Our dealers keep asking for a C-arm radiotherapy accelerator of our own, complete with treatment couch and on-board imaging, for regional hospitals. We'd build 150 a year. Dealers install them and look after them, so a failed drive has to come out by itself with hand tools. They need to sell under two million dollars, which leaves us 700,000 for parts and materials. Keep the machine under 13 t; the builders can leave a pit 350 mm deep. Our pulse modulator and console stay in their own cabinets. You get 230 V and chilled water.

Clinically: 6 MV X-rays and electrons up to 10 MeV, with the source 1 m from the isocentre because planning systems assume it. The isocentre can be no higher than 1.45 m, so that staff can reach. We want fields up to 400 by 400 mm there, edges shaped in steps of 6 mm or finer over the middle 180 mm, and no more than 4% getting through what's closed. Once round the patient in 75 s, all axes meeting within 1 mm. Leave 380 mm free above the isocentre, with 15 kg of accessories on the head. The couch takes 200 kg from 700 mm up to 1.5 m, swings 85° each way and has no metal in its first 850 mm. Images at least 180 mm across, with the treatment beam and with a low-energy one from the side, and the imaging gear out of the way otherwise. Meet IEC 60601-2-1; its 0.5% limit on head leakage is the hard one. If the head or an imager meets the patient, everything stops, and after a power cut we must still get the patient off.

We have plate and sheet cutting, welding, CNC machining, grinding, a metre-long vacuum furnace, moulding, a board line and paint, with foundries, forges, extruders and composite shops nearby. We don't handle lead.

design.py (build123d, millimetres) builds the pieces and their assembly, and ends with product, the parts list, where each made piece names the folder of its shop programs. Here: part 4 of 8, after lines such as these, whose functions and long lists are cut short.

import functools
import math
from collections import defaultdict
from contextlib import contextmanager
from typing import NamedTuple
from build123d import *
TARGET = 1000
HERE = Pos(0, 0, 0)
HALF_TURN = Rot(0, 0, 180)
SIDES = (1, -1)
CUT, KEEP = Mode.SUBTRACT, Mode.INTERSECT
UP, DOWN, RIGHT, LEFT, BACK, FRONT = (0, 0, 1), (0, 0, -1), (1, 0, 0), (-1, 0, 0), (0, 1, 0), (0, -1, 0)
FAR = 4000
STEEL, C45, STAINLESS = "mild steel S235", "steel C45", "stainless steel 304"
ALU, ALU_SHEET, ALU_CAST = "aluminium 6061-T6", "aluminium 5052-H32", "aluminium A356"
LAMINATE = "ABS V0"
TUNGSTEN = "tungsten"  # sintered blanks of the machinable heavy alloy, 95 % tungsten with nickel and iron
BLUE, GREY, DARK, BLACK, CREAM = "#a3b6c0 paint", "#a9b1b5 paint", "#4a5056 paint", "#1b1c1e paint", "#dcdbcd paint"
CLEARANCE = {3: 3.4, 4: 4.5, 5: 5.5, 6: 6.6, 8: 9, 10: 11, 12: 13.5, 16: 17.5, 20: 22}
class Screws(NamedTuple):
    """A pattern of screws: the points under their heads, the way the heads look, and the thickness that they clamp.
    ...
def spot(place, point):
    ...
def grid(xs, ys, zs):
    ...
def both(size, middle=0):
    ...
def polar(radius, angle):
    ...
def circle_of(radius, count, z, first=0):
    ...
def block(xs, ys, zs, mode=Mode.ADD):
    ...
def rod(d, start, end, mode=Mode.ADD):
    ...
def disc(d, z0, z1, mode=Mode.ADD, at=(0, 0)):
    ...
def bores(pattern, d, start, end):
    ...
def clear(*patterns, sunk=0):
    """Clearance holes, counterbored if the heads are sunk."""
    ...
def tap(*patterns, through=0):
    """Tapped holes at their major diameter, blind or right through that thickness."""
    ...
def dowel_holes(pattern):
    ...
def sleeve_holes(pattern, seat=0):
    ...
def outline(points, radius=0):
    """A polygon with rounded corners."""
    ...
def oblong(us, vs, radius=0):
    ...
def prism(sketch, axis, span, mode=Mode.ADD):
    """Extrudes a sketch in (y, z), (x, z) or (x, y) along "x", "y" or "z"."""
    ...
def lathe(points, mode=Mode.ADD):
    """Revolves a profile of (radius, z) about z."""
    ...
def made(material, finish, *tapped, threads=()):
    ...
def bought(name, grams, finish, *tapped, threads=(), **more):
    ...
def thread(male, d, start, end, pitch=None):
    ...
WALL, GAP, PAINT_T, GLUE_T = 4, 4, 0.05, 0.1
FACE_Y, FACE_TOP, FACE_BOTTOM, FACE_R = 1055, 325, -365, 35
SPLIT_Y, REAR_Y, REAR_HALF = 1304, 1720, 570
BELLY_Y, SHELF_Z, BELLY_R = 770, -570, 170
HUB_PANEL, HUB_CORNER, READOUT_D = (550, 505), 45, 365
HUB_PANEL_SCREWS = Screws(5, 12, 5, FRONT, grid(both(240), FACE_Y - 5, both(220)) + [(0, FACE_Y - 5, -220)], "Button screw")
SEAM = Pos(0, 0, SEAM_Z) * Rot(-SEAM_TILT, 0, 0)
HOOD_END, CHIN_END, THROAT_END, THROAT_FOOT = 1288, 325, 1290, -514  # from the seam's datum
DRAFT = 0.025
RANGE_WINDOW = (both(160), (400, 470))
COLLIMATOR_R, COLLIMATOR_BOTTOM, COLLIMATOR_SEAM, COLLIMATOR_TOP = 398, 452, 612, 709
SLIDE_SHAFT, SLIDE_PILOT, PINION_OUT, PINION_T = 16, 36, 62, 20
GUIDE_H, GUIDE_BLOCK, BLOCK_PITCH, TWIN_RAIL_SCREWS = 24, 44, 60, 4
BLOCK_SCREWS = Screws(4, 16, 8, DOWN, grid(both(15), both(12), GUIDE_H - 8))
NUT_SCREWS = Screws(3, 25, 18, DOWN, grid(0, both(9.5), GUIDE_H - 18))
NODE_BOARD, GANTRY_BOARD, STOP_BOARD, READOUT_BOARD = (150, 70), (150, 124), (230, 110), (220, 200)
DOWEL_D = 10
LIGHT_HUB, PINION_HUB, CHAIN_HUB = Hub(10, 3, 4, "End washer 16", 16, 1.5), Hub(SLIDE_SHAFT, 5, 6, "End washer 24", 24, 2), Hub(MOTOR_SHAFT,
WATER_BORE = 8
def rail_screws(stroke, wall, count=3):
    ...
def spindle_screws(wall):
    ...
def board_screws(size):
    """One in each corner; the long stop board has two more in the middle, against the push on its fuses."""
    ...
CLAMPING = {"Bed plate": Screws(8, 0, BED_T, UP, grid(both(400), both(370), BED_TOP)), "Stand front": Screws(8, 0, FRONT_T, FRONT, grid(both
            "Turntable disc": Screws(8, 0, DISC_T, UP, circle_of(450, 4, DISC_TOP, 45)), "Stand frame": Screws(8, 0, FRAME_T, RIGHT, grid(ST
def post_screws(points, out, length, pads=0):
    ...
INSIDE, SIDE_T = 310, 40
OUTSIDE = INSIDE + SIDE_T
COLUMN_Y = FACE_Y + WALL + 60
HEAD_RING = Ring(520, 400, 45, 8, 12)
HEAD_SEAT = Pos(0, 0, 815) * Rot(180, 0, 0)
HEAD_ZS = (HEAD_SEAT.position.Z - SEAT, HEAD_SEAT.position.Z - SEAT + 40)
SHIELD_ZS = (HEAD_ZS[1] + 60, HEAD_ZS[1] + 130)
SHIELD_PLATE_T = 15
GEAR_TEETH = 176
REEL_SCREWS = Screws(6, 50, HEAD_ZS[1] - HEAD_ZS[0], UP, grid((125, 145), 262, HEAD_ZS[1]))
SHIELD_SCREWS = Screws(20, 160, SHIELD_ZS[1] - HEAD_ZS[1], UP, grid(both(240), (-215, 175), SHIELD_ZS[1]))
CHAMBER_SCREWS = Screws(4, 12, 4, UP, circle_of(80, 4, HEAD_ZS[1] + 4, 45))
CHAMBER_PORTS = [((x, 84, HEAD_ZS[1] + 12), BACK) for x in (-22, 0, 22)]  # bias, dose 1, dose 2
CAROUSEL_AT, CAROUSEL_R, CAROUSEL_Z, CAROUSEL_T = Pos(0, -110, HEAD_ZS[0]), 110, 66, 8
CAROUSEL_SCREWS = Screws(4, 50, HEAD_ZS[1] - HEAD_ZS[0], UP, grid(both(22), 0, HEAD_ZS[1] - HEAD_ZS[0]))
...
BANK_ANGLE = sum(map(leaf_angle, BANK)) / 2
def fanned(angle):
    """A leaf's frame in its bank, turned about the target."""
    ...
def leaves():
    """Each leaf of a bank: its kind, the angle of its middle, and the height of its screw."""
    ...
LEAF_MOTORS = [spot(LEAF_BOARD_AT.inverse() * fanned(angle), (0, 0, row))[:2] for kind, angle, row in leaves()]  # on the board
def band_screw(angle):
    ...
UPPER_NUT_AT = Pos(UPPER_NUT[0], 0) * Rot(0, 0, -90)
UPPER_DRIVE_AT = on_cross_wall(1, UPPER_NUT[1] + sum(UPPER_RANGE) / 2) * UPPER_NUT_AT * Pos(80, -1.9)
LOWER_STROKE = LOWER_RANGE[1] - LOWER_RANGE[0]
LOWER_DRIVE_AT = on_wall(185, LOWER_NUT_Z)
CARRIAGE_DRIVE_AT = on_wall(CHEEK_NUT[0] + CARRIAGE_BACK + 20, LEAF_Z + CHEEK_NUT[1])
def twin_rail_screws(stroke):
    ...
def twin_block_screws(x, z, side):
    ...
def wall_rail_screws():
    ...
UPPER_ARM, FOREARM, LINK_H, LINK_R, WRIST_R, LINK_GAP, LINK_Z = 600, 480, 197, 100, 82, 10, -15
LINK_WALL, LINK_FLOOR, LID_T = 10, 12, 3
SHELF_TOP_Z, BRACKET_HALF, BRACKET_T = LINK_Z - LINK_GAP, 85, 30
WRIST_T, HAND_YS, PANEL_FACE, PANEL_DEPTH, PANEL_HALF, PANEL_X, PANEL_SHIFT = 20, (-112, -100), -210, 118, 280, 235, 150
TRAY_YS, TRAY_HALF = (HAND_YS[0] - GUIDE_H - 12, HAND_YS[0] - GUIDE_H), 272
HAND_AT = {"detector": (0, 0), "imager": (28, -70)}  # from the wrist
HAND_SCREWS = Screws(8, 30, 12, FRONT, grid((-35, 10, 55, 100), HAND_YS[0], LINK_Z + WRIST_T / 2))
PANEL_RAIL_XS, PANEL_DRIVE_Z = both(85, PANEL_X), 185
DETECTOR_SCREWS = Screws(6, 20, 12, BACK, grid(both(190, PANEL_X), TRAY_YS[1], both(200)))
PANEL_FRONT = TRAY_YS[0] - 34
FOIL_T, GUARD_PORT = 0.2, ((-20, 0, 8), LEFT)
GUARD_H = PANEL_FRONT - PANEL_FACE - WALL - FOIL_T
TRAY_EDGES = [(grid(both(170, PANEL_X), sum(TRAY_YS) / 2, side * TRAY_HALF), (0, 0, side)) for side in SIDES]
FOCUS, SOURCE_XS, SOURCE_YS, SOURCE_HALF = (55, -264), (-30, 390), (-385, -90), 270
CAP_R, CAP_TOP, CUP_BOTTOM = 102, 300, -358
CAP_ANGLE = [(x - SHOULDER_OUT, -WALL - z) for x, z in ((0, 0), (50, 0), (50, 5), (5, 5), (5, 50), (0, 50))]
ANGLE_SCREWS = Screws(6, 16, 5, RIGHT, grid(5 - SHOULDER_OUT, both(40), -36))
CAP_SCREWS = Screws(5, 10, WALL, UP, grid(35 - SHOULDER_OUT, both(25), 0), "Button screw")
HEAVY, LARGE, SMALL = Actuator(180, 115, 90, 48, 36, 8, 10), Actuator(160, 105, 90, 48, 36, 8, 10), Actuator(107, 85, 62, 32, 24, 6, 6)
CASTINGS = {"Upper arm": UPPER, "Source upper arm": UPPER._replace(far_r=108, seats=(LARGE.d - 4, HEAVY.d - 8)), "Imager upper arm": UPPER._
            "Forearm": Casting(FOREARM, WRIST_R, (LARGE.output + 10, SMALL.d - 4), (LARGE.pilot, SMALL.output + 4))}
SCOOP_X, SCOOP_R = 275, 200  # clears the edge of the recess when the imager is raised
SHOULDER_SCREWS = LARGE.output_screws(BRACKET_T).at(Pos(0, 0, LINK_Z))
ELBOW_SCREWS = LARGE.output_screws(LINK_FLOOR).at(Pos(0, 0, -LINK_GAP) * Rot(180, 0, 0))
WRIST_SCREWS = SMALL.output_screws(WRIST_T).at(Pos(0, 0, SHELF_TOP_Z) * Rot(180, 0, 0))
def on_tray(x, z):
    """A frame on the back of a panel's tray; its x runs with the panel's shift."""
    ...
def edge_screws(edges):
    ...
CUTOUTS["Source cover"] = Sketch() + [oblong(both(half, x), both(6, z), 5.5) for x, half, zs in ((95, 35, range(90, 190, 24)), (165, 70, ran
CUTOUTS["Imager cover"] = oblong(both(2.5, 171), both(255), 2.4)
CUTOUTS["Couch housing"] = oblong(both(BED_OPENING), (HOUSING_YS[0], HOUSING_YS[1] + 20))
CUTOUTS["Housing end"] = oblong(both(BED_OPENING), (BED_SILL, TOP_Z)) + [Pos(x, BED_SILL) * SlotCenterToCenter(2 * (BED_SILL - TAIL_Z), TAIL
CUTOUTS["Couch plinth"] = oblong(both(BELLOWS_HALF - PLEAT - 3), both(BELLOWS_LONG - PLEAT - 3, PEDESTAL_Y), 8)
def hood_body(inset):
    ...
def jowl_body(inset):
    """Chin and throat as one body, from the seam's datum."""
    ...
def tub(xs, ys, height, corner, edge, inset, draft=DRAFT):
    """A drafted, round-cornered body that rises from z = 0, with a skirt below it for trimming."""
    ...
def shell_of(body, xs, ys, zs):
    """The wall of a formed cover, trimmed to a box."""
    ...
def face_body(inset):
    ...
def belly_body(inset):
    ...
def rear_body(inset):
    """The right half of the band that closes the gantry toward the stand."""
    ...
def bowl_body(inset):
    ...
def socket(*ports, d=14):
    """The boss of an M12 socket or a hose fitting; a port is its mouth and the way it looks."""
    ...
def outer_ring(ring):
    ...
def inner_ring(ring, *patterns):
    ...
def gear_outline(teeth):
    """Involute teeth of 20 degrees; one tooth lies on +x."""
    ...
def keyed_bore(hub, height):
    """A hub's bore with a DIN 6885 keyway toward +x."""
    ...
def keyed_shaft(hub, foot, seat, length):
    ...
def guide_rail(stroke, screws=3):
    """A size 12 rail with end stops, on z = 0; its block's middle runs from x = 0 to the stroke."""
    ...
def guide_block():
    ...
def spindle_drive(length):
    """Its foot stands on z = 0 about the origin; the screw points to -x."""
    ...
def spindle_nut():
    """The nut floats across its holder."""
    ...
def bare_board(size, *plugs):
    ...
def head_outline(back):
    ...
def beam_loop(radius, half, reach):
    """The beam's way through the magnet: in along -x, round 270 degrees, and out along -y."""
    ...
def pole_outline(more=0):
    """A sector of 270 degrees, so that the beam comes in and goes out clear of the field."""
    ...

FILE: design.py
@made(STEEL, "#2d5fa8 paint")
def make_magnet_yoke():
    """The two halves are dowelled and screwed together, one screw from each side."""
    with BuildPart() as part:
        prism(oblong(both(YOKE), both(YOKE), 28), "z", (0, YOKE_T))
        prism(beam_loop(COIL_R, 16, YOKE + 20), "z", (0, POLE_GAP), CUT)
        disc(2 * COIL_R, 0, COIL_TOP, CUT)
        prism(pole_outline(), "z", (POLE_GAP, COIL_TOP))
        for (x, y, z), out in (COIL_LEAD, *COIL_WATER):
            disc(15, COIL_TOP, YOKE_T, CUT, (x, y))
        for at in YOKE_DOWELS:
            disc(DOWEL_D, 0, 20, CUT, at)
        tap(YOKE_SCREWS, YOKE_TIE_SCREW.at(MAGNET_FLIP))
        clear(YOKE_TIE_SCREW, sunk=14)
        clear(CLAMPING["Magnet yoke"])
    return part.part


@bought("potted bending magnet coil 20 V 10 A on a water-cooled former, with thermal switch", 4800, "copper")
def make_magnet_coil():
    """Across the gap of 14, 6 MeV takes 5400 ampere-turns and 75 W a coil; the rated 200 W bend 10 MeV."""
    with BuildPart() as part:
        prism(pole_outline(COIL_W) - pole_outline(0.1), "z", (COIL_FOOT, COIL_TOP))
        for (x, y, z), out in (COIL_LEAD, *COIL_WATER):
            disc(14, COIL_TOP, z, at=(x, y))
        for (x, y, z), out in COIL_WATER:
            disc(WATER_BORE, COIL_TOP - 4, z, CUT, (x, y))
        prism(pole_outline(COIL_W - 5) - pole_outline(5) - Rot(0, 0, 135) * oblong((0, YOKE), both(15)), "z", (COIL_TOP - 6, COIL_TOP - 2), CUT)
    return part.part


@made(TUNGSTEN, TUNGSTEN)
def make_gap_shield():
    """Fills the slit between the two coils, which looks straight at the target."""
    with BuildSketch() as shape:
        Circle(COIL_R - 0.5)
        Circle(POLE_R + 0.5, mode=CUT)
        add(oblong((BEND_R - 18, YOKE), (-YOKE, 18 - BEND_R)), mode=CUT)
    with BuildPart() as part:
        prism(shape.sketch, "z", both(COIL_FOOT))
    return part.part


@made(STEEL, GREY)
def make_side_shield():
    back = REAR_SHIELD_YS[0] - 2
    with BuildPart() as part:
        prism(outline([(-185, SHIELD_ZS[1] + 2), (back, SHIELD_ZS[1] + 2), (back, SLAB_TOP), (-20, SLAB_TOP), (-185, 1130)], 10), "x", (0, SLAB_T))
        sleeve_holes(SLAB_SCREWS.at(Pos(-YOKE_T, 0)))
    return part.part


def rear_shield(foot, *tunnels):
    """One course of the wall behind the magnet, with tunnels of those half widths and tops."""
    with BuildPart() as part:
        block(both(REAR_SHIELD_HALF), REAR_SHIELD_YS, (foot, foot + SLAB_T))
        for half, top in tunnels:
            prism(oblong(both(half), (foot, top)), "y", REAR_SHIELD_YS, CUT)
        clear(REAR_SHIELD_SCREWS)
    return part.part


@made(TUNGSTEN, GREY)
def make_lower_rear_shield():
    return rear_shield(SHIELD_ZS[1], *TARGET_TUNNELS)


@made(TUNGSTEN, GREY)
def make_upper_rear_shield():
    return rear_shield(SHIELD_ZS[1] + SLAB_T, DRIFT_TUNNEL)


@made(STEEL, "zinc steel")
def make_shield_shim():
    with BuildPart() as part:
        prism(oblong(both(125, -BEND_R), both(45, SLAB_SCREWS.points[0][2]), 10), "x", both(SHIM_T / 2))
        clear(SLAB_SCREWS.at(Pos(-INSIDE, 0)))
    return part.part


@made(TUNGSTEN, GREY)
def make_nose_shield():
    with BuildPart() as part:
        block(both(NOSE_HALF), both(END_SHIELD_T / 2, NOSE_Y), (SHIELD_ZS[1], SHIELD_ZS[1] + SLAB_T))
        clear(NOSE_SCREWS)
    return part.part


def shield_outline():
    return head_outline(215) & oblong(both(INSIDE - 14), both(FAR))


@made(STEEL, GREY)
def make_carousel_shield():
    zs = (HEAD_ZS[1], SHIELD_ZS[0])
    with BuildPart() as part:
        prism(shield_outline(), "z", zs)
        prism(oblong(both(175), (-275, 400), 120), "z", zs, CUT)
        sleeve_holes(SHIELD_SCREWS)
    return part.part


@made(STEEL, GREY)
def make_primary_shield():
    with BuildPart() as part:
        prism(shield_outline(), "z", (SHIELD_ZS[0], SHIELD_ZS[1] - SHIELD_PLATE_T))
        disc(CONE_D + 2, *SHIELD_ZS, CUT)
        sleeve_holes(SHIELD_SCREWS)
        for screws in (NOSE_SCREWS, REAR_SHIELD_SCREWS):
            bores(screws, CLEARANCE[screws.size], screws.grip, screws.length)
    return part.part


@made(STEEL, "zinc steel")
def make_shield_plate():
    """Stands on four sleeves and shuts two slabs in under it; collimator, target and the upper shields are screwed to it."""
    with BuildPart() as part:
        prism(shield_outline(), "z", (SHIELD_ZS[1] - SHIELD_PLATE_T, SHIELD_ZS[1]))
        disc(CONE_D + 1, *SHIELD_ZS, CUT)
        clear(SHIELD_SCREWS)
        tap(NOSE_SCREWS, REAR_SHIELD_SCREWS, TARGET_DRIVE_SCREWS, CONE_SCREWS, through=SHIELD_PLATE_T)
    return part.part


@made(TUNGSTEN, TUNGSTEN)
def make_primary_collimator():
    """Under a straight entry, its cone has the target as its apex."""
    slope, entry = math.tan(math.radians(CONE_ANGLE)), 7.2
    with BuildPart() as part:
        low, high = SHIELD_ZS[0], SHIELD_ZS[1] + 5
        lathe([((TARGET - low) * slope, low), (CONE_D / 2 - 1, low), (CONE_D / 2, low + 1), (CONE_D / 2, SHIELD_ZS[1]), (72, SHIELD_ZS[1]), (72, high), (entry, high), (entry, TARGET - entry / slope)])
        clear(CONE_SCREWS)
    return part.part


@made("copper", "copper")
def make_target():
    flank = [(15, -15), *(spot(TARGET_WAYS[0], (x, 0, 0))[:2] for x in (9, -9))]
    with BuildPart() as bore:
        lathe([(0, 0), (TARGET_WAY_D / 2, 0), (TARGET_WAY_D / 2, -TARGET_BORE), (0, -TARGET_BORE - 0.3 * TARGET_WAY_D)])
    with BuildPart() as part:
        prism(outline(flank + [(-x, y) for x, y in flank[::-1]]), "z", TARGET_ZS)
        disc(14, TARGET, TARGET_ZS[1], CUT)
        add([mouth * bore.part for mouth in TARGET_WAYS], mode=CUT)
        clear(TARGET_SCREWS)
    return part.part


TARGET_DRIVE = "guided electric cylinder 48 V, stroke 40, 100 N, self-locking, with end switches"


@bought(TARGET_DRIVE, 500, "aluminium")
def make_target_drive():
    with BuildPart() as part:
        block(both(38), (155, 205), (SHIELD_ZS[1], SHIELD_ZS[1] + 5))
        block(both(22), (110 + TARGET_STROKE, 250), (SHIELD_ZS[1], TARGET + 16))
        block(both(8.05), (0, 235), (TARGET - 15.05, TARGET - 6.95), CUT)
        socket(TARGET_PORT)
        clear(TARGET_DRIVE_SCREWS)
    return part.part


@bought(TARGET_DRIVE, 100, "steel", TARGET_SCREWS)
def make_target_drive_rod():
    with BuildPart() as part:
        block(both(15), (90, 110), (TARGET - 16, TARGET - 7))
        block(both(8), (110, 190), (TARGET - 15, TARGET - 7))
        tap(TARGET_SCREWS)
    return part.part


@bought("sealed dual transmission ionisation chamber", 700, "brass")
def make_dose_chamber():
    with BuildPart() as part:
        disc(172, HEAD_ZS[1], HEAD_ZS[1] + 4)
        disc(146, HEAD_ZS[1], HEAD_ZS[1] + 21)
        block(both(33), (50, 72), (HEAD_ZS[1], HEAD_ZS[1] + 21))
        socket(*CHAMBER_PORTS)
        clear(CHAMBER_SCREWS)
    return part.part


CAROUSEL_MOTOR = "flat servo gearmotor 48 V, 2 N m, with brake, encoder and drive"


@bought(CAROUSEL_MOTOR, 450, DARK, CAROUSEL_SCREWS)
def make_carousel_motor():
    with BuildPart() as part:
        disc(56, -36, 0)
        socket(*CAROUSEL_PORTS)
        disc(10.1, -25, 0, CUT)
        tap(CAROUSEL_SCREWS)
    return part.part


@bought(CAROUSEL_MOTOR, 60, "steel", LIGHT_HUB.end_screw(CAROUSEL_Z + CAROUSEL_T))
def make_carousel_shaft():
    return keyed_shaft(LIGHT_HUB, -24.9, CAROUSEL_Z, CAROUSEL_T)


@made(ALU, "aluminium")
def make_carousel():
    with BuildPart() as part:
        disc(2 * CAROUSEL_R + 90, 0, CAROUSEL_T)
        for x, y, z in circle_of(CAROUSEL_R, 6, 0, 90):
            disc(66, 0, CAROUSEL_T, CUT, (x, y))
        keyed_bore(LIGHT_HUB, CAROUSEL_T)
        tap(FILTER_SCREWS.at(*FILTER_PLACES), through=CAROUSEL_T)
    return part.part


def filter_with(profile):
    with BuildPart() as part:
        lathe([*profile, (43, 3), (43, 0), (32.8, 0), (32.8, -2), (0, -2)])
        clear(FILTER_SCREWS)
    return part.part


@made("copper", "copper")
def make_flattening_filter():
    return filter_with([(0, 22), (2, 22), (12, 12), (30, 3)])


@made(ALU, "aluminium")
def make_scattering_foil():
    return filter_with([(0, -1), (25, -1), (25, 3)])


def mirror_outline(more):
    return oblong((MIRROR_SPAN[0] - more, MIRROR_SPAN[1] + more), both(MIRROR_HALF + more), MIRROR_HALF + more - 1)


@made(ALU_SHEET, BLACK)
def make_mirror_frame():
    x, y, z = MIRROR_SCREWS.points[1]
    with BuildPart() as part:
        prism(mirror_outline(7) + oblong(both(14, x), both(y + 8), 4), "z", (-MIRROR_T, 0))
        prism(mirror_outline(0), "z", (-MIRROR_T, 0), CUT)
        clear(MIRROR_SCREWS)
    return part.part


@bought("aluminised polyester mirror film 0.1", 2, "chrome", material="PET")
def make_mirror_film():
    with BuildPart() as part:
        prism(mirror_outline(6), "z", (0, 0.1))
    return part.part


@made(ALU, "aluminium")
def make_mirror_post():
    length, here = HEAD_SEAT.position.Z - MIRROR_FEET[0][2], mirror_post_at(MIRROR_FEET[0]).inverse()
    with BuildPart() as part:
        prism(outline([(10, -10), (length, -10), (length, 10), (-10, 10)]), "y", both(8))
        tap(MIRROR_SCREWS.at(here * MIRROR_AT), MIRROR_POST_SCREWS.at(here))
    return part.part


@bought("LED point-source projector 48 V 20 W, 30 degrees, with centring screws and CAN switch", 180, BLACK)
def make_field_lamp():
    top = HEAD_SEAT.position.Z
    with BuildPart() as part:
        block((LAMP_X - 2, LAMP_X + 45), both(15), both(15, MIRROR_Z))
        prism(oblong((LAMP_X + 6, LAMP_X + 38), both(48), 4), "z", (top - LAMP_SCREWS.grip, top))
        rod(26, (LAMP_X + 42, 0, MIRROR_Z), (LAMP_X + 45, 0, MIRROR_Z), CUT)
        socket(LAMP_PORT)
        clear(LAMP_SCREWS)
    return part.part


@made(ALU, "aluminium")
def make_range_bar():
    with BuildPart() as part:
        prism(oblong(both(OUTSIDE - 4), both(22, RANGE_BAR_Z), 4), "y", (COLUMN_Y - RANGE_BAR_T, COLUMN_Y))
        clear(RANGE_BAR_SCREWS)
        tap(RANGE_SCREWS, SCANNER_SCREWS, through=RANGE_BAR_T)
    return part.part


@bought("LED scale projector 48 V 10 W for an optical distance indicator, with CAN switch", 260, BLACK)
def make_range_lamp():
    seat = COLUMN_Y - RANGE_BAR_T
    with BuildPart() as part:
        rod(36, *(spot(RANGE_AIM, (0, y, 0)) for y in (1135, 1230)))
        block(both(24), (seat - RANGE_SCREWS.grip, seat), (RANGE_BAR_Z - 12, RANGE_BAR_Z + 116))
        block(both(FAR), (seat, FAR), both(FAR), CUT)
        socket(RANGE_PORT)
        clear(RANGE_SCREWS)
    return part.part


@bought("infrared safety laser scanner 48 V 4 W, field 2 m, with relay output", 450, "yellow plastic")
def make_laser_guard():
    """Looks through the throat's lens, and watches a plane that falls 2.5 degrees to pass between the collimator and the patient."""
    seat, (y, z) = COLUMN_Y - RANGE_BAR_T, SCANNER_EYE
    with BuildPart() as part:
        block(both(50, SCANNER_X), (seat - SCANNER_SCREWS.grip, seat), both(15, RANGE_BAR_Z))
        prism(oblong(both(32, SCANNER_X), (y - 24, seat), 6), "z", (RANGE_BAR_Z - 18, z - 15))
        disc(46, *both(15, z), at=(SCANNER_X, y))
        socket(SCANNER_PORT)
        clear(SCANNER_SCREWS)
    return part.part


# ---------------------------------------------------------------- gantry covers

def post_bores(cover, frame=HERE, sides=SIDES):
    for side in sides:
        for length, (x, y, z) in side_posts(cover, side):
            rod(9, spot(frame.inverse(), (x + side * (length - 10), y, z)), spot(frame.inverse(), (x + side * (length + 20), y, z)), CUT)

@made(LAMINATE, BLUE)
def make_hood():
    with BuildPart() as part:
        shell_of(hood_body, both(FAR), (-FAR, HOOD_END), (GAP, FAR))
        post_bores("Hood", SEAM)
    return part.part


@made(LAMINATE, BLUE)
def make_chin():
    with BuildPart() as part:
        shell_of(jowl_body, both(FAR), (-FAR, CHIN_END), (-FAR, -GAP))
        prism(CUTOUTS["Chin"], "z", (-300, -100), CUT)
        post_bores("Chin", SEAM)
    return part.part


@made(LAMINATE, BLUE)
def make_throat():
    with BuildPart() as part:
        shell_of(jowl_body, both(FAR), (CHIN_END + 2, THROAT_END), (THROAT_FOOT, -GAP))
        post_bores("Throat", SEAM)
        rod(30, *(spot(SEAM.inverse() * RANGE_AIM, (0, y, 0)) for y in (1080, 1130)), CUT)  # for the range light, behind its lens
        rod(50, *(spot(SEAM.inverse(), p) for p in grid(SCANNER_X, (980, SCANNER_EYE[0]), SCANNER_EYE[1])), CUT)  # and for the laser guard
    return part.part


@made("rubber EPDM", "#a3b6c0 rubber")
def make_throat_trim():
    """Carries the hood's lip round the corner and down the back of the throat."""
    with BuildSketch() as shape:
        add(outline([(1262, FACE_TOP - 6), (SPLIT_Y, FACE_TOP - 6), (SPLIT_Y, 832), (1160, 838), (1160, 830), (1252, 826)]))
        fillet(shape.vertices().sort_by_distance((1252, 826, 0))[0], 80)
    with BuildPart() as part:
        prism(shape.sketch, "x", both(2.5))
    return part.part


@bought("smoked polyurethane lens for range light and laser guard, self-adhesive", 90, "#101114 rubber", material="TPU")
def make_range_lens():
    with BuildPart() as part:
        add(SEAM * jowl_body(-3))
        prism(oblong(*RANGE_WINDOW, 10), "y", (900, 1100), KEEP)
        add(SEAM * jowl_body(0.2), mode=CUT)
    return part.part


@bought("domed polyurethane name plate, self-adhesive", 50, "#1b1c1e rubber", material="TPU")
def make_name_plate():
    with BuildPart() as part:
        add(SEAM * jowl_body(-3))
        prism(oblong(*NAME_PLATE, 6), "y", (-600, -400), KEEP)
        add(SEAM * jowl_body(0.2), mode=CUT)
    return part.part


@made(LAMINATE, BLUE)
def make_face_cover():
    with BuildPart() as part:
        shell_of(face_body, both(FAR), (0, FACE_Y + FACE_R + 5), (FACE_BOTTOM + 2, FACE_TOP - 2))
        prism(CUTOUTS["Face cover"], "y", both(20, FACE_Y), CUT)
        clear(post_screws(FACE_POSTS, FRONT, 60))
        tap(HUB_PANEL_SCREWS, through=WALL)
    return part.part


@made("acrylic", "#16130f plastic")
def make_hub_panel():
    with BuildPart() as part:
        prism(oblong(both(HUB_PANEL[0] / 2), both(HUB_PANEL[1] / 2), HUB_CORNER), "y", (FACE_Y - 5, FACE_Y))
        rod(READOUT_D + 2, (0, 0, 0), (0, FACE_Y, 0), CUT)
        clear(HUB_PANEL_SCREWS)
    return part.part


@made("acrylic", "#35302f plastic")
def make_readout_window():
    """Smoked: only the lit digits show through it."""
    with BuildPart() as part:
        rod(READOUT_D, (0, FACE_Y - 8, 0), (0, FACE_Y, 0))
    return part.part


@made(LAMINATE, BLUE)
def make_belly():
    with BuildPart() as part:
        shell_of(belly_body, both(FAR), (0, SPLIT_Y - 2), (-FAR, FACE_BOTTOM - 2))
        prism(CUTOUTS["Belly"], "y", (700, 1000), CUT)
        post_bores("Belly")
        clear(SHELF_SCREWS.at(SHELF))
    return part.part


@made(ALU, "aluminium")
def make_shelf_stiffener():
    with BuildPart() as part:
        prism(oblong(both(285), (170, 342), 8), "z", (-WALL - 8, -WALL))
        tap(SHELF_SCREWS, through=8)
    return part.part


def flush_pull(half, zs):
    shape = lambda inset: oblong(both(half - inset), (zs[0] + inset, zs[1] - inset), PULL_R - inset)
    with BuildPart() as part:
        prism(shape(0.03), "y", (BELLY_Y, BELLY_Y + 20))
        prism(shape(2), "y", (BELLY_Y, BELLY_Y + 18), CUT)
    return part.part


@bought("flush pull cup 42 x 63", 14, "black plastic", material="ABS")
def make_wide_pull():
    return flush_pull(*PULLS["Wide pull"])


@bought("flush pull cup 20 x 75", 10, "black plastic", material="ABS")
def make_narrow_pull():
    return flush_pull(*PULLS["Narrow pull"])


@made(LAMINATE, "#aab8be paint")
def make_right_rear_cover():
    with BuildPart() as part:
        shell_of(rear_body, (1, FAR), (SPLIT_Y + 8, REAR_Y), both(FAR))
        post_bores("Rear", sides=[1])
    return part.part


@made(LAMINATE, "#aab8be paint")
def make_left_rear_cover():
    with BuildPart() as part:
        mirror(make_right_rear_cover(), Plane.YZ)
    return part.part


# ---------------------------------------------------------------- collimator

HEAD_BEARING = "sealed four-point slewing ring bearing 400 x 520 x 45"


@bought(HEAD_BEARING, 13000, "steel")
def make_head_outer_ring():
    return outer_ring(HEAD_RING)


@bought(HEAD_BEARING, 12000, "steel", NECK_SCREWS.at(HEAD_SEAT.inverse()))
def make_head_inner_ring():
    with BuildPart() as part:
        add(inner_ring(HEAD_RING, NECK_SCREWS.at(HEAD_SEAT.inverse())))
        dowel_holes(NECK_DOWELS.at(HEAD_SEAT.inverse()))
    return part.part


@made(STEEL, "blackened steel")
def make_collimator_gear():
    zs = (GEAR_TOP - PINION_T, GEAR_TOP)
    with BuildPart() as part:
        prism(gear_outline(GEAR_TEETH), "z", zs)
        disc(HEAD_RING.bore, *zs, CUT)
        clear(NECK_SCREWS)
        dowel_holes(NECK_DOWELS)
    return part.part


@made(STEEL, BLACK)
def make_collimator_neck():
    zs = (PLATE_ZS[1], GEAR_TOP - PINION_T)
    with BuildPart() as part:
        disc(NECK_D, *zs)
        disc(HEAD_RING.bore + 4, *zs, CUT)
        clear(NECK_SCREWS)
        dowel_holes(NECK_DOWELS)
    return part.part


REEL = "clock-spring cable cassette 452 bore, 400 degrees, 4 cores 10 A"


@bought(REEL, 1200, "black plastic", REEL_SCREWS)
def make_head_reel_case():
    with BuildPart() as part:
        lathe([(243.1, PLATE_ZS[1] + 3), (266, PLATE_ZS[1] + 3), (266, 745), (243.1, 745)])
        block((115, 155), (222, 272), (735, 745))
        block((115, 155), (252, 272), (735, HEAD_ZS[0]))
        socket(REEL_IN)
        tap(REEL_SCREWS)
    return part.part


@bought(REEL, 1100, "black plastic", REEL_HUB_SCREWS)
def make_head_reel_hub():
    with BuildPart() as part:
        lathe([(NECK_D / 2 + 1.5, PLATE_ZS[1]), (243, PLATE_ZS[1]), (243, 745), (NECK_D / 2 + 1.5, 745)])
        disc(14, REEL_OUT[0][2], PLATE_ZS[1], at=REEL_OUT[0][:2])
        tap(REEL_HUB_SCREWS)
    return part.part


@made(ALU, "aluminium")
def make_collimator_deck():
    with BuildPart() as part:
        disc(2 * PLATE_R + 3, *PLATE_ZS)
        disc(HEAD_RING.bore, *PLATE_ZS, CUT)
        disc(18, *PLATE_ZS, CUT, REEL_OUT[0][:2])
        prism(oblong(both(UPPER_HALF + 5), both(WALL_Y + 10), 5), "z", PLATE_ZS, CUT)
        clear(NECK_SCREWS, sunk=9)
        dowel_holes(NECK_DOWELS)
        clear(REEL_HUB_SCREWS, WALL_SCREWS.at(HERE, HALF_TURN))
        tap(*[band_screw(angle)._replace(grip=8) for angle in BAND_ANGLES])
    return part.part


@made(ALU, "aluminium")
def make_long_wall():
    corner = [(WALL_HALF - 50, WALL_BOTTOM), (WALL_HALF, WALL_BOTTOM + 45), (WALL_HALF, PLATE_ZS[0])]
    with BuildPart() as part:
        prism(outline(corner + [(-x, z) for x, z in corner[::-1]]), "y", (WALL_Y, WALL_Y + WALL_T))
        for xs, floor in (((80, CROSS_X - 0.5), 655), (both(UPPER_HALF + 10), 683)):
            prism(oblong(xs, (floor, 720), 6), "y", (WALL_Y, WALL_Y + WALL_T), CUT)
        for side in SIDES:
            prism(oblong(both(30, side * 255), (560, 670), 15), "y", (WALL_Y, WALL_Y + WALL_T), CUT)
        clear(*wall_rail_screws())
        clear(spindle_screws(WALL_T).at(LOWER_DRIVE_AT, CARRIAGE_DRIVE_AT), CROSS_SCREWS)
        tap(WALL_SCREWS, MOUNT_SCREWS, board_screws(NODE_BOARD).at(HALF_TURN * HEAD_BOARD_AT))
    return part.part


@made(ALU, "aluminium")
def make_cross_wall():
    shoulder = [(WALL_Y, 638), (WALL_Y, PLATE_ZS[0] - 2), (146, PLATE_ZS[0] - 2), (146, 748), (110, 748), (30, 716)]
    with BuildPart() as part:
        prism(outline(shoulder + [(-y, z) for y, z in shoulder[::-1]]), "x", (CROSS_X, CROSS_X + WALL_T))
        clear(ARC_RAIL_SCREWS.at(*[on_cross_wall(1, angle) for angle in both(ARC_MIDDLE)]), spindle_screws(WALL_T).at(UPPER_DRIVE_AT))
        tap(CROSS_SCREWS, CROSS_SCREWS.at(HALF_TURN))
    return part.part


def sector(profile, start, end, mode=Mode.ADD):
    revolve(Rot(0, 0, start) * (Plane.XZ * outline(profile)), Axis.Z, end - start, mode=mode)


def arc_section(half, z0, z1):
    return [(ARC_R - half, z0), (ARC_R + half, z0), (ARC_R + half, z1), (ARC_R - half, z1)]


ARC_GUIDE = "curved ball guide size 12, radius 298, with end stops"


@bought(ARC_GUIDE, 170, "steel", ARC_RAIL_SCREWS)
def make_arc_rail():
    reach = (UPPER_RANGE[1] - UPPER_RANGE[0]) / 2 + ARC_BLOCK_HALF
    with BuildPart() as part:
        sector(arc_section(6, 0, 13), -reach - 0.8, reach + 0.8)
        sector(arc_section(6, 13, 20), -reach - 0.8, -reach)
        sector(arc_section(6, 13, 20), reach, reach + 0.8)
        tap(ARC_RAIL_SCREWS)
    return part.part


@bought(ARC_GUIDE, 90, "steel")
def make_arc_block():
    with BuildPart() as part:
        sector(arc_section(16, GUIDE_H - 8, GUIDE_H), *both(ARC_BLOCK_HALF))
        sector(arc_section(8, 4, GUIDE_H - 8), *both(ARC_BLOCK_HALF))
        sector(arc_section(6.05, 0, 13.05), *both(2 * ARC_BLOCK_HALF), CUT)
        clear(ARC_BLOCK_SCREWS)
    return part.part


@made(TUNGSTEN, TUNGSTEN)
def make_upper_jaw():
    """A sector about the target, so that its face always lies along the beam's edge; drawn shut."""
    with BuildPart() as part:
        section = Plane.XZ * oblong(both(UPPER_HALF), (TARGET - UPPER_RADII[1], TARGET - UPPER_RADII[0]))
        revolve(section, Axis((0, 0, TARGET), RIGHT), UPPER_ANGLE)
        tap(*[ARC_BLOCK_SCREWS.at(on_cross_wall(side, ARC_BLOCK_AT)) for side in SIDES], NUT_SCREWS.at(on_cross_wall(1, UPPER_NUT[1]) * UPPER_NUT_AT))
    return part.part


@made(TUNGSTEN, TUNGSTEN)
def make_lower_jaw():
    """Its face is round, so that the beam's edge touches it as a tangent all along the travel; drawn shut."""
    with BuildPart() as part:
        block((-1, LOWER_WIDTH), both(WALL_Y - GUIDE_H), LOWER_ZS)
        rod(2 * LOWER_FACE_R, *grid(LOWER_FACE_R, both(WALL_Y), LOWER_APEX), KEEP)
        tap(*[twin_block_screws(LOWER_BLOCK_X, LOWER_RAIL_Z, side) for side in SIDES], NUT_SCREWS.at(on_wall(LOWER_NUT_X, LOWER_NUT_Z)))
    return part.part


JAW_GUIDE, CARRIAGE_GUIDE = (f"linear ball guide size 12, stroke {stroke}, with two blocks and end stops" for stroke in (LOWER_STROKE, CARRIAGE_TRAVEL))


@bought(JAW_GUIDE, 220, "steel", twin_rail_screws(LOWER_STROKE))
def make_jaw_rail():
    return guide_rail(LOWER_STROKE + BLOCK_PITCH, TWIN_RAIL_SCREWS)


@bought(JAW_GUIDE, 100, "steel")
def make_jaw_block():
    return guide_block()


@bought(CARRIAGE_GUIDE, 260, "steel", twin_rail_screws(CARRIAGE_TRAVEL))
def make_carriage_rail():
    return guide_rail(CARRIAGE_TRAVEL + BLOCK_PITCH, TWIN_RAIL_SCREWS)


@bought(CARRIAGE_GUIDE, 100, "steel")
def make_carriage_block():
    return guide_block()


JAW_DRIVE = "self-locking lead screw actuator 48 V 25 W, 700 N, stroke 125, with floating swivel nut, encoder, potentiometer and drive"


@bought(JAW_DRIVE, 220, DARK, spindle_screws(WALL_T))
def make_jaw_drive():
    return spindle_drive(SPINDLE_L)


@bought(JAW_DRIVE, 35, "brass")
def make_jaw_nut():
    return spindle_nut()


def leaf_half(kind, z):
    """Half a leaf's thickness at that height: both flanks point at the target."""
    return (LEAF_FOCUS - z) * math.tan(math.radians(leaf_angle(kind) / 2)) - LEAF_PLAY / 2


def leaf(kind, height, stock=0):
    """A wedge with a round tip, a step in both flanks against leakage, a tongue on both edges, a stop lug, and at that height a slot for the screw with a cross slot for the nut.

    With stock, its flanks are still parallel.
    """
    row, edge, top = height - LEAF_H / 2, LEAF_H / 2, LEAF_H / 2 + GROOVE
    flank = [(-edge, 1), (-STEP_GAP / 2, 1), (-STEP_GAP / 2, -1), (edge, -1)]
    section = []
    for side in SIDES:
        steps = [(leaf_half(kind, -edge if stock else side * z) + stock + proud * LEAF_STEP / 2, z) for z, proud in flank]
        section += [(side * y, side * z) for y, z in [(TONGUE / 2, -LEAF_H), (TONGUE / 2, -edge), *steps, (TONGUE / 2, edge), (TONGUE / 2, LEAF_H)]]
    with BuildSketch() as shape:
        with BuildLine():
            back = LEAF_TIP_R - math.sqrt(LEAF_TIP_R ** 2 - top ** 2)
            ThreePointArc((back, top), (0, 0), (back, -top))
            Polyline((back, -top), (LEAF_L, -top), (LEAF_L, edge + LEAF_LUG[1]), (LEAF_L - LEAF_LUG[0], edge + LEAF_LUG[1]), (LEAF_L - LEAF_LUG[0], top), (back, top))
        make_face()
        fillet(shape.vertices().sort_by_distance((LEAF_L - LEAF_LUG[0], top, 0))[0], 1.05)
        add(oblong((LEAF_L - LEAF_TRAVEL - 19, LEAF_L + 5), both(1.1, row), 1.05), mode=CUT)
        add(oblong((LEAF_L - 12, LEAF_L - 4), both(2.8, row), 1.05), mode=CUT)
    with BuildPart() as part:
        prism(outline(section), "x", (-1, LEAF_L + 1))
        prism(shape.sketch, "y", both(10), KEEP)
    return part.part


@made(TUNGSTEN, TUNGSTEN)
def make_centre_leaf_5():
    return leaf("Centre", 5)


@made(TUNGSTEN, TUNGSTEN)
def make_centre_leaf_15():
    return leaf("Centre", 15)


@made(TUNGSTEN, TUNGSTEN)
def make_centre_leaf_25():
    return leaf("Centre", 25)


@made(TUNGSTEN, TUNGSTEN)
def make_centre_leaf_35():
    return leaf("Centre", 35)


@made(TUNGSTEN, TUNGSTEN)
def make_centre_leaf_45():
    return leaf("Centre", 45)


@made(TUNGSTEN, TUNGSTEN)
def make_centre_leaf_55():
    return leaf("Centre", 55)


@made(TUNGSTEN, TUNGSTEN)
def make_outer_leaf_5():
    return leaf("Outer", 5)


@made(TUNGSTEN, TUNGSTEN)
def make_outer_leaf_15():
    return leaf("Outer", 15)


@made(TUNGSTEN, TUNGSTEN)
def make_outer_leaf_25():
    return leaf("Outer", 25)


@made(TUNGSTEN, TUNGSTEN)
def make_outer_leaf_35():
    return leaf("Outer", 35)


@made(TUNGSTEN, TUNGSTEN)
def make_outer_leaf_45():
    return leaf("Outer", 45)


@made(TUNGSTEN, TUNGSTEN)
def make_outer_leaf_55():
    return leaf("Outer", 55)


@made(TUNGSTEN, TUNGSTEN)
def make_end_leaf_5():
    return leaf("End", 5)


@made(TUNGSTEN, TUNGSTEN)
def make_end_leaf_55():
    return leaf("End", 55)


LEAF_DRIVE = "10 mm gearmotor lead screw actuator 48 V 1.5 W, 15 N, stroke 75, with encoder, bus drive and a four-pin plug"


@bought(LEAF_DRIVE, 20, "steel")
def make_leaf_motor():
    """With board and clamp taken off, it screws out of its nut alone."""
    tip, shoulder, tail = -LEAF_TRAVEL - 14, MOTOR_WALL_T + LEAF_SPACER, MOTOR_WALL_T + LEAF_MOTOR_L
    with BuildPart() as part:
        revolve(outline([(tip, 0), (tip, 0.75), (0, 0.75), (0, 3.98), (MOTOR_WALL_T, 3.98), (MOTOR_WALL_T, 5), (tail, 5), (tail, 0)]), Axis.X)
        for side in SIDES:
            block((shoulder, tail), both(5), (side * LEAF_FLATS / 2, side * 6), CUT)
        for y, z, _ in LEAF_PINS:
            block((tail, tail + 4.5), both(0.2, y), both(0.2, z))
    return part.part


@bought(LEAF_DRIVE, 0.5, "brass")
def make_leaf_nut():
    with BuildPart() as part:
        block((-11.98, -4.02), both(1), both(2.75))
        chamfer(part.edges().filter_by(Axis.Y), 1.1)
        rod(1.54, (-13, 0, 0), (0, 0, 0), CUT)
    return part.part


@bought("socket strip 2 x 2, pitch 1.27, with funnel entries", 0.1, "black plastic")
def make_leaf_socket():
    """Each funnel catches a pin that stands 0.3 off; the clamp holds the motors to 0.1."""
    with BuildPart() as part:
        block(both(1.6), both(1.6), (-LEAF_SOCKET_H, 0))
        for x, y, _ in LEAF_PINS:
            block(both(0.2, x), both(0.2, y), (0, 2.5))
            block(both(0.2, x), both(0.2, y), (-LEAF_SOCKET_H, -0.8), CUT)
            loft([Plane.XY.offset(depth - LEAF_SOCKET_H) * oblong(both(half, x), both(half, y)) for depth, half in ((0, 0.55), (0.6, 0.2))], ruled=True, mode=CUT)
    return part.part


def comb_screws(side):
    return COMB_SCREWS.at(*[Pos(x, 0) * Rot(180 * (side < 0), 0, 0) for x in COMB_XS])


def cheek(side):
    with BuildPart() as part:
        block(CHEEK_XS, [side * y for y in CHEEK_YS], both(LEAF_H / 2 + 1))
        for x in COMB_XS:
            block((x, x + COMB_T), both(CHEEK_YS[0] + COMB_LET_IN), COMB_ZS, CUT)
        clear(comb_screws(side), sunk=20)
        tap(twin_block_screws(*CHEEK_BLOCK, side), MOTOR_WALL_SCREWS, NUT_SCREWS.at(on_wall(*CHEEK_NUT)))
    return part.part


@made(ALU, "aluminium")
def make_drive_cheek():
    return cheek(1)


@made(ALU, "aluminium")
def make_idle_cheek():
    return cheek(-1)


@made("phosphor bronze", "bronze")
def make_leaf_guide():
    """A frame round the bank, with a comb above and below whose grooves point at the target."""
    edge = LEAF_H / 2 + LEAF_PLAY
    on_ray = lambda angle, z, y=0: spot(fanned(angle), (0, y, z))[1:]
    with BuildSketch() as window:
        with BuildLine():
            for side in SIDES:
                ThreePointArc(*[on_ray(share * (BANK_ANGLE + 0.7), side * edge) for share in (-1, 0, 1)])
                Line(*[on_ray(side * (BANK_ANGLE + 0.7), z) for z in both(edge)])
        make_face()
        fillet(window.vertices(), 5.2)
        with Locations(*[Pos(on_ray(angle, 0)) * Rot(0, 0, angle + 90) for kind, angle, row in leaves()]):
            SlotOverall(2 * COMB_FLOOR, GROOVE)
    with BuildPart() as part:
        block((0, COMB_T), both(CHEEK_YS[0] + COMB_LET_IN), COMB_ZS)
        prism(window.sketch, "x", (0, COMB_T), CUT)
        tap(COMB_SCREWS, COMB_SCREWS.at(Rot(180, 0, 0)))
    return part.part


@made(ALU, "aluminium")
def make_motor_wall():
    xs = (LEAF_L, LEAF_L + MOTOR_WALL_T)
    with BuildPart() as part:
        block(xs, both(145), both(LEAF_BOARD[1] / 2 + 1, LEAF_BOARD_Z))
        for y, z in LEAF_MOTORS:
            rod(8, *grid(xs, y, z + LEAF_BOARD_Z), CUT)
        tap(LEAF_BOARD_SCREWS._replace(grip=LEAF_BOARD_SCREWS.grip + LEAF_SPACER).at(LEAF_BOARD_AT), through=MOTOR_WALL_T)
        clear(MOTOR_WALL_SCREWS)
    return part.part


@made(ALU, "aluminium")
def make_motor_clamp():
    """Holds the leaf motors in their wall by their shoulders, and by their flats with their plugs square to the board."""
    with BuildPart() as part:
        block(both(LEAF_BOARD[0] / 2), both(LEAF_BOARD[1] / 2 + 1), LEAF_CLAMP_ZS)
        prism(Sketch() + [oblong(both(5.1, x), both(LEAF_FLATS / 2 + 0.05, y), 1.6) for x, y in LEAF_MOTORS], "z", LEAF_CLAMP_ZS, CUT)
        clear(LEAF_BOARD_SCREWS)
    return part.part


@bought("hexagon spacer M3 x 35, male and female", 7, "brass", threads=[thread(True, 3, (0, 0, -LEAF_SPACER), (0, 0, -LEAF_SPACER - 6)), thread(False, 3, (0, 0, 0), (0, 0, -10))])
def make_leaf_board_spacer():
    with BuildPart() as part:
        with BuildSketch():
            RegularPolygon(3.1, 6)
        extrude(amount=-LEAF_SPACER)
        disc(3, -LEAF_SPACER - 6, -LEAF_SPACER)
        disc(3, -10, 0, CUT)
    return part.part


@made("FR4", "green plastic")
def make_leaf_board():
    with BuildPart() as part:
        add(bare_board(LEAF_BOARD))
        with Locations(*LEAF_MOTORS), Locations(*LEAF_PINS):
            Hole(0.325)
    return part.part


@made(LAMINATE, BLUE)
def make_collimator_band():
    with BuildPart() as part:
        shell_of(bowl_body, both(FAR), both(FAR), (COLLIMATOR_SEAM + 1, COLLIMATOR_TOP))
        clear(*[band_screw(angle) for angle in BAND_ANGLES])
    return part.part


@made(LAMINATE, "#a7b2ba paint")
def make_collimator_bowl():
    with BuildPart() as part:
        shell_of(bowl_body, both(FAR), both(FAR), (0, COLLIMATOR_SEAM - 1))
        prism(CUTOUTS["Collimator bowl"], "z", both(20, COLLIMATOR_BOTTOM), CUT)
        clear(MOUNT_SCREWS)
    return part.part


@bought("self-adhesive rubber seam band 10 x 2, endless", 60, "black rubber", material="rubber EPDM")
def make_seam_band():
    with BuildPart() as part:
        lathe([(COLLIMATOR_R + r, COLLIMATOR_SEAM + z) for r, z in ((-0.3, -5), (1.8, -5), (1.8, 5), (-0.1, 5))])
    return part.part


@made("resin", "#3b3a36 plastic")
def make_collimator_eye():
    """The pointed oval boss on each side of the collimator, with a round dial and the ticks of its angle scale."""
    with BuildSketch() as shape:
        with BuildLine():
            for side in SIDES:
                ThreePointArc((-EYE[0], COLLIMATOR_SEAM), (0, COLLIMATOR_SEAM + side * EYE[1]), (EYE[0], COLLIMATOR_SEAM))
        make_face()
        add(oblong(both(EYE[0] - 10), both(FAR)), mode=KEEP)
    with BuildPart() as part:
        with Locations((COLLIMATOR_R + 14 - 260, 0, COLLIMATOR_SEAM)):
            Sphere(260, rotation=(0, 0, 180))
        prism(shape.sketch, "x", (300, 500), KEEP)
        with Locations(Pos(COLLIMATOR_R + 10.5, 0, COLLIMATOR_SEAM) * Rot(0, 90, 0)):
            Torus(EYE[1] - 7, 2, mode=CUT)
        add(bowl_body(-0.05), mode=CUT)
        disc(2 * COLLIMATOR_R + 4.4, *both(5.5, COLLIMATOR_SEAM), CUT)
        for angle in range(-12, 13, 4):
            with Locations(Pos(COLLIMATOR_R + 14 - 260, 0, COLLIMATOR_SEAM) * Rot(0, 0, angle) * Pos(260, 0)):
                Box(3, 2, 24, mode=CUT)
    return part.part


@made(ALU, "#8a8272 paint")
def make_accessory_mount():
    zs = (MOUNT_FACE, COLLIMATOR_BOTTOM)
    with BuildPart() as part:
        disc(2 * MOUNT_R, *zs)
        prism(oblong(both(PORT_HALF), both(PORT_HALF), 10), "z", zs, CUT)
        clear(MOUNT_SCREWS, sunk=MOUNT_SUNK)
        tap(TRAY_RAIL_SCREWS.at(HERE, HALF_TURN), TRAY_STOP_SCREWS.at(*TRAY_STOPS), LATCH_SCREWS.at(LATCH_AT), through=MOUNT_T)
    return part.part


@made(ALU, "#4d463c paint")
def make_tray_rail():
    with BuildPart() as part:
        prism(outline(TRAY_RAIL), "y", both(TRAY_END))
        rod(6.2, *(spot(LATCH_AT, end) for end in LATCH_PIN), CUT)
        clear(TRAY_RAIL_SCREWS)
    return part.part


@made(ALU, "#4d463c paint")
def make_tray_stop():
    with BuildPart() as part:
        block(both(25), both(10), (-TRAY_STOP_SCREWS.grip, 0))
        clear(TRAY_STOP_SCREWS)
    return part.part


@bought("spring latch with flange and pull knob, chamfered pin 6, stroke 8, 12 N", 110, "blackened steel")
def make_tray_latch():
    """A tray pushes the pin back by its chamfer; at the stops, the pin drops into a notch in the tray's edge."""
    (tip, _, z), mouth = LATCH_PIN
    with BuildPart() as part:
        prism(oblong((0, 40), both(22), 4), "z", (-LATCH_SCREWS.grip, 0))
        rod(6, (tip, 0, z), (56, 0, z))
        prism(outline([(tip, 1.5), (tip, -4), (tip + 6.5, -4)]), "z", both(5, z), CUT)
        prism(oblong((50, 58), both(14), 3), "z", (-LATCH_SCREWS.grip, -1))
        clear(LATCH_SCREWS)
    return part.part


@made("PET", "clear")
def make_crosshair_window():
    with BuildPart() as part:
        prism(oblong(both(PORT_HALF + 15), both(PORT_HALF + 15), 10), "z", (COLLIMATOR_BOTTOM, COLLIMATOR_BOTTOM + 1))
    return part.part


# ---------------------------------------------------------------- imaging arms

def actuator_case(size):
    with BuildPart() as part:
        disc(size.d, LINK_FLOOR, LINK_FLOOR + size.height)
        chamfer(part.edges().sort_by(Axis.Z)[-1], 3)
        socket(*size.ports())
        disc(size.output + 0.1, 0, 50, CUT)
        disc(size.bore + 8.1, 0, LINK_H, CUT)
        tap(size.case_screws())
    return part.part


def actuator_output(size):
    with BuildPart() as part:
        bore, top = size.bore / 2, LINK_FLOOR + size.height
        lathe([(bore, -LINK_GAP - 4), (size.pilot / 2 - 0.6, -LINK_GAP - 4), (size.pilot / 2 - 0.1, -LINK_GAP - 3), (size.pilot / 2 - 0.1, -LINK_GAP), (size.output / 2, -LINK_GAP),
               (size.output / 2, 49.95), (bore + 4, 49.95), (bore + 4, top), (bore, top)])
        tap(size.output_screws(0)._replace(length=2 * size.output_screw))
    return part.part


LARGE_ACTUATOR = "hollow-shaft servo actuator size 40, strain wave 160:1, 48 V 200 W, 840 N m peak and 586 continuous, from a torque motor, with cross-roller bearing, brake, two encoders and drive"
HEAVY_ACTUATOR = "hollow-shaft servo actuator size 45, strain wave 160:1, 48 V 300 W, 1147 N m peak and 819 continuous, from a torque motor, with cross-roller bearing, brake, two encoders and drive"
SMALL_ACTUATOR = "hollow-shaft servo actuator size 25, strain wave 160:1, 48 V 100 W, 229 N m peak and 140 continuous, from a torque motor, with cross-roller bearing, brake, two encoders and drive"

@bought(LARGE_ACTUATOR, 6500, DARK, LARGE.case_screws())
def make_large_actuator():
    return actuator_case(LARGE)


@bought(LARGE_ACTUATOR, 2500, "steel", LARGE.output_screws(0)._replace(length=2 * LARGE.output_screw))
def make_large_actuator_output():
    return actuator_output(LARGE)


@bought(HEAVY_ACTUATOR, 9500, DARK, HEAVY.case_screws())
def make_heavy_actuator():
    return actuator_case(HEAVY)


@bought(HEAVY_ACTUATOR, 2800, "steel", HEAVY.output_screws(0)._replace(length=2 * HEAVY.output_screw))
def make_heavy_actuator_output():
    return actuator_output(HEAVY)


@bought(SMALL_ACTUATOR, 2500, DARK, SMALL.case_screws())
def make_small_actuator():
    return actuator_case(SMALL)


@bought(SMALL_ACTUATOR, 1000, "steel", SMALL.output_screws(0)._replace(length=2 * SMALL.output_screw))
def make_small_actuator_output():
    return actuator_output(SMALL)


def link_outline(link, inset):
    length, near, far = link.length, LINK_R - inset, link.far_r - inset
    lean = math.degrees(math.acos((near - far) / length))
    (ax, ay), (bx, by) = polar(near, lean), polar(far, lean)
    with BuildSketch() as sketch:
        with BuildLine():
            ThreePointArc((ax, ay), (-near, 0), (ax, -ay))
            Line((ax, -ay), (length + bx, -by))
            ThreePointArc((length + bx, -by), (length + far, 0), (length + bx, by))
            Line((length + bx, by), (ax, ay))
        make_face()
        if link.scoop:
            with Locations((SCOOP_X, link.scoop - LINK_R - SCOOP_R)):
                Circle(SCOOP_R + inset, mode=CUT)
            fillet(sketch.vertices().sort_by_distance((SCOOP_X, -LINK_R, 0))[:2], near)
    return sketch.sketch


def link_body(link, inset, zs, edge):
    with BuildPart() as body:
        loft([Plane.XY.offset(z) * link_outline(link, inset + DRAFT * (LINK_H - z)) for z in zs], ruled=True)
        fillet(body.edges().group_by(Axis.Z)[0], edge)
    return body.part


def link_casting(link, stock=0):
    """An open tub with a seat at each end of its floor; stock is left on the rim and the seats."""
    with BuildPart() as part:
        add(link_body(link, 0, (0, LINK_H + stock), 12))
        add(link_body(link, LINK_WALL, (LINK_WALL, LINK_H + stock + 1), 5), mode=CUT)
        for x, d in zip((0, link.length), link.seats):
            with Locations((x, 0, LINK_WALL)):
                Cone(d / 2 + 1, d / 2 - stock / 2, LINK_FLOOR - LINK_WALL + stock, align=(Align.CENTER, Align.CENTER, Align.MIN))
    return part.part


def lid_screws(link):
    middle = SCOOP_X if link.scoop else link.length / 2
    half = lambda x, side: LINK_R + (link.far_r - LINK_R) * x / link.length - LINK_WALL / 2 - link.scoop * (x == middle and side < 0)
    return Screws(4, 12, LID_T, UP, [(x, side * half(x, side), LINK_H + LID_T) for x in (10, middle, link.length - 10) for side in SIDES], "Button screw")


def link_lid(link):
    with BuildPart() as part:
        prism(link_outline(link, -1), "z", (LINK_H, LINK_H + LID_T))
        clear(lid_screws(link))
    return part.part


def machined_link(link, near_screws, far_actuator):
    with BuildPart() as part:
        add(link_casting(link))
        for x, d in zip((0, link.length), link.bores):
            disc(d, 0, LINK_FLOOR, CUT, (x, 0))
        clear(near_screws, far_actuator.case_screws().at(Pos(link.length, 0)))
        tap(lid_screws(link))
    return part.part


@made(ALU_CAST, "#97a5ab paint")
def make_upper_arm():
    return machined_link(CASTINGS["Upper arm"], LARGE.case_screws(), LARGE)


@made(ALU_CAST, "#97a5ab paint")
def make_source_upper_arm():
    return machined_link(CASTINGS["Source upper arm"], LARGE.case_screws(), HEAVY)


@made(ALU_CAST, "#97a5ab paint")
def make_imager_upper_arm():
    return machined_link(CASTINGS["Imager upper arm"], LARGE.case_screws(), LARGE)


@made(ALU_CAST, "#97a5ab paint")
def make_forearm():
    return machined_link(CASTINGS["Forearm"], ELBOW_SCREWS, SMALL)


@made(ALU_SHEET, "#97a5ab paint")
def make_upper_arm_lid():
    return link_lid(CASTINGS["Upper arm"])


@made(ALU_SHEET, "#97a5ab paint")
def make_source_upper_arm_lid():
    return link_lid(CASTINGS["Source upper arm"])


@made(ALU_SHEET, "#97a5ab paint")
def make_imager_upper_arm_lid():
    return link_lid(CASTINGS["Imager upper arm"])


@made(ALU_SHEET, "#97a5ab paint")
def make_forearm_lid():
    return link_lid(CASTINGS["Forearm"])


@made(ALU_SHEET, "#97a5ab paint")
def make_elbow_cap():
    """The raised plate over the imager's elbow."""
    with BuildPart() as part:
        prism(outline([(UPPER_ARM + x, y) for x, y in ((90, -80), (90, 80), (-130, 62), (-130, -62))], 55), "z", (LINK_H + LID_T, LINK_H + LID_T + 5))
    return part.part


@made(STEEL, BLACK)
def make_shoulder_foot():
    xs = (-SHOULDER_OUT, FOOT_SCREWS.grip - SHOULDER_OUT)
    with BuildPart() as part:
        block(xs, both(BRACKET_HALF), (-295, SHELF_TOP_Z))
        rod(50, (xs[0], 0, FOOT_HOLE_Z), (xs[1], 0, FOOT_HOLE_Z), CUT)
        clear(FOOT_SCREWS)
    return part.part


@made(STEEL, BLACK)
def make_shoulder_shelf():
    zs = (SHELF_TOP_Z - BRACKET_T, SHELF_TOP_Z)
    with BuildPart() as part:
        block((FOOT_SCREWS.grip - SHOULDER_OUT, 0), both(BRACKET_HALF), zs)
        disc(2 * BRACKET_HALF, *zs)
        disc(LARGE.pilot, *zs, CUT)
        clear(SHOULDER_SCREWS)
    return part.part


@made(STEEL, BLACK)
def make_shoulder_gusset():
    x, z = FOOT_SCREWS.grip - SHOULDER_OUT, SHELF_TOP_Z - BRACKET_T
    with BuildPart() as part:
        prism(outline([(x, z), (25, z), (25, z - 20), (x + 20, -280), (x, -280)]), "y", both(6))
    return part.part


@made(ALU, "aluminium")
def make_cap_angle():
    with BuildPart() as part:
        prism(outline(CAP_ANGLE), "y", both(55))
        clear(ANGLE_SCREWS)
        tap(CAP_SCREWS, through=5)
    return part.part


def shoulder_body(height, inset):
    return Pos(0, 0, -height) * tub((-SHOULDER_OUT - CAP_R - 10, CAP_R), both(CAP_R), height, CAP_R - 2, 16, inset)


def shoulder_cover(height):
    with BuildPart() as part:
        shell_of(lambda inset: shoulder_body(height, inset), (1 - SHOULDER_OUT, FAR), both(FAR), (-height, FAR))
        clear(CAP_SCREWS)
    return part.part


CAP_H, CUP_H = CAP_TOP - (LINK_Z + LINK_H + 12), SHELF_TOP_Z - CUP_BOTTOM


@made(LAMINATE, BLUE)
def make_shoulder_cap():
    return shoulder_cover(CAP_H)


@made(LAMINATE, BLUE)
def make_shoulder_cup():
    return shoulder_cover(CUP_H)


def wrist_plate(x, y):
    zs = (LINK_Z, LINK_Z + WRIST_T)
    with BuildPart() as part:
        prism(outline([(-50, y + HAND_YS[1]), (x + 120, y + HAND_YS[1]), (x + 120, y - 70), (30, 34), (-50, 34)], 4), "z", zs)
        disc(SMALL.pilot, *zs, CUT)
        clear(WRIST_SCREWS)
        tap(HAND_SCREWS.at(Pos(x, y)))
    return part.part


@made(ALU, "#97a5ab paint")
def make_detector_wrist():
    return wrist_plate(*HAND_AT["detector"])


@made(ALU, "#97a5ab paint")
def make_imager_wrist():
    return wrist_plate(*HAND_AT["imager"])


@made(ALU, "#97a5ab paint")
def make_hand_plate():
    with BuildPart() as part:
        prism(oblong((-50, PANEL_RAIL_XS[1] + 25), both(45), 6), "y", HAND_YS)
        clear(HAND_SCREWS)
        tap(BLOCK_SCREWS.at(*[on_tray(x, 0) for x in PANEL_RAIL_XS]), NUT_SCREWS.at(on_tray(PANEL_X, 0)), through=12)
    return part.part


PANEL_GUIDE = "linear ball guide size 12, stroke 300, with end stops"
PANEL_DRIVE = "self-locking lead screw actuator 48 V 25 W, 500 N, stroke 300, with encoder and drive"


@bought(PANEL_GUIDE, 400, "steel", rail_screws(2 * PANEL_SHIFT, 12))
def make_panel_rail():
    return guide_rail(2 * PANEL_SHIFT)


@bought(PANEL_GUIDE, 100, "steel")
def make_panel_block():
    return guide_block()


@bought(PANEL_DRIVE, 260, "steel", spindle_screws(12))
def make_panel_drive():
    return spindle_drive(PANEL_DRIVE_Z + PANEL_SHIFT + 10)


@bought(PANEL_DRIVE, 35, "brass")
def make_panel_nut():
    return spindle_nut()


@made(ALU, BLACK)
def make_panel_tray():
    with BuildPart() as part:
        prism(oblong((-45, PANEL_X + 238), both(TRAY_HALF), 40), "y", TRAY_YS)
        prism(oblong((372, 418), (228, 262), 5), "y", TRAY_YS, CUT)
        clear(rail_screws(2 * PANEL_SHIFT, 12).at(*[on_tray(x, -PANEL_SHIFT) for x in PANEL_RAIL_XS]), spindle_screws(12).at(on_tray(PANEL_X, PANEL_DRIVE_Z)), DETECTOR_SCREWS)
        tap(*edge_screws(TRAY_EDGES))
    return part.part


@bought("amorphous silicon flat panel detector 400 x 300, 48 V 30 W, with single-pair gigabit Ethernet", 7000, DARK, DETECTOR_SCREWS)
def make_flat_panel():
    with BuildPart() as part:
        block(both(205, PANEL_X), (PANEL_FRONT, TRAY_YS[0] - 6), both(258))
        for x, y, z in DETECTOR_SCREWS.points:
            rod(16, (x, TRAY_YS[0] - 6, z), (x, TRAY_YS[0], z))
        block((380, 412), (TRAY_YS[0] - 6, TRAY_YS[1] + 22), (235, 258))
        tap(DETECTOR_SCREWS)
    return part.part


@bought("self-adhesive capacitive touch guard 48 V 0.5 W with a spring contact for its electrode; its relay opens on a touch or a fault", 30, "yellow plastic")
def make_touch_guard():
    with BuildPart() as part:
        prism(oblong(both(20), both(12), 3), "z", (0, 16))
        disc(4, 16, GUARD_H + 0.04, at=(10, 0))
    return part.part


@bought("self-adhesive conductive film electrode 410 x 480", 55, "black plastic", material="PET", flexible=True)
def make_panel_foil():
    with BuildPart() as part:
        prism(oblong(both(205, PANEL_X - 10), both(240), 30), "y", (PANEL_FACE + WALL, PANEL_FACE + WALL + FOIL_T))
    return part.part


@bought("self-adhesive conductive film electrode 310 x 430", 30, "black plastic", material="PET", flexible=True)
def make_source_foil():
    with BuildPart() as part:
        prism(oblong(both(155, sum(SOURCE_XS) / 2), both(215), 30) - CUTOUTS["Source cover"], "y", (SOURCE_YS[0] + WALL, SOURCE_YS[0] + WALL + FOIL_T))
    return part.part


def detector_cover_body(inset):
    return Plane.XZ.offset(-PANEL_FACE - PANEL_DEPTH) * tub((-115, 485), both(PANEL_HALF), PANEL_DEPTH, 45, 28, inset)
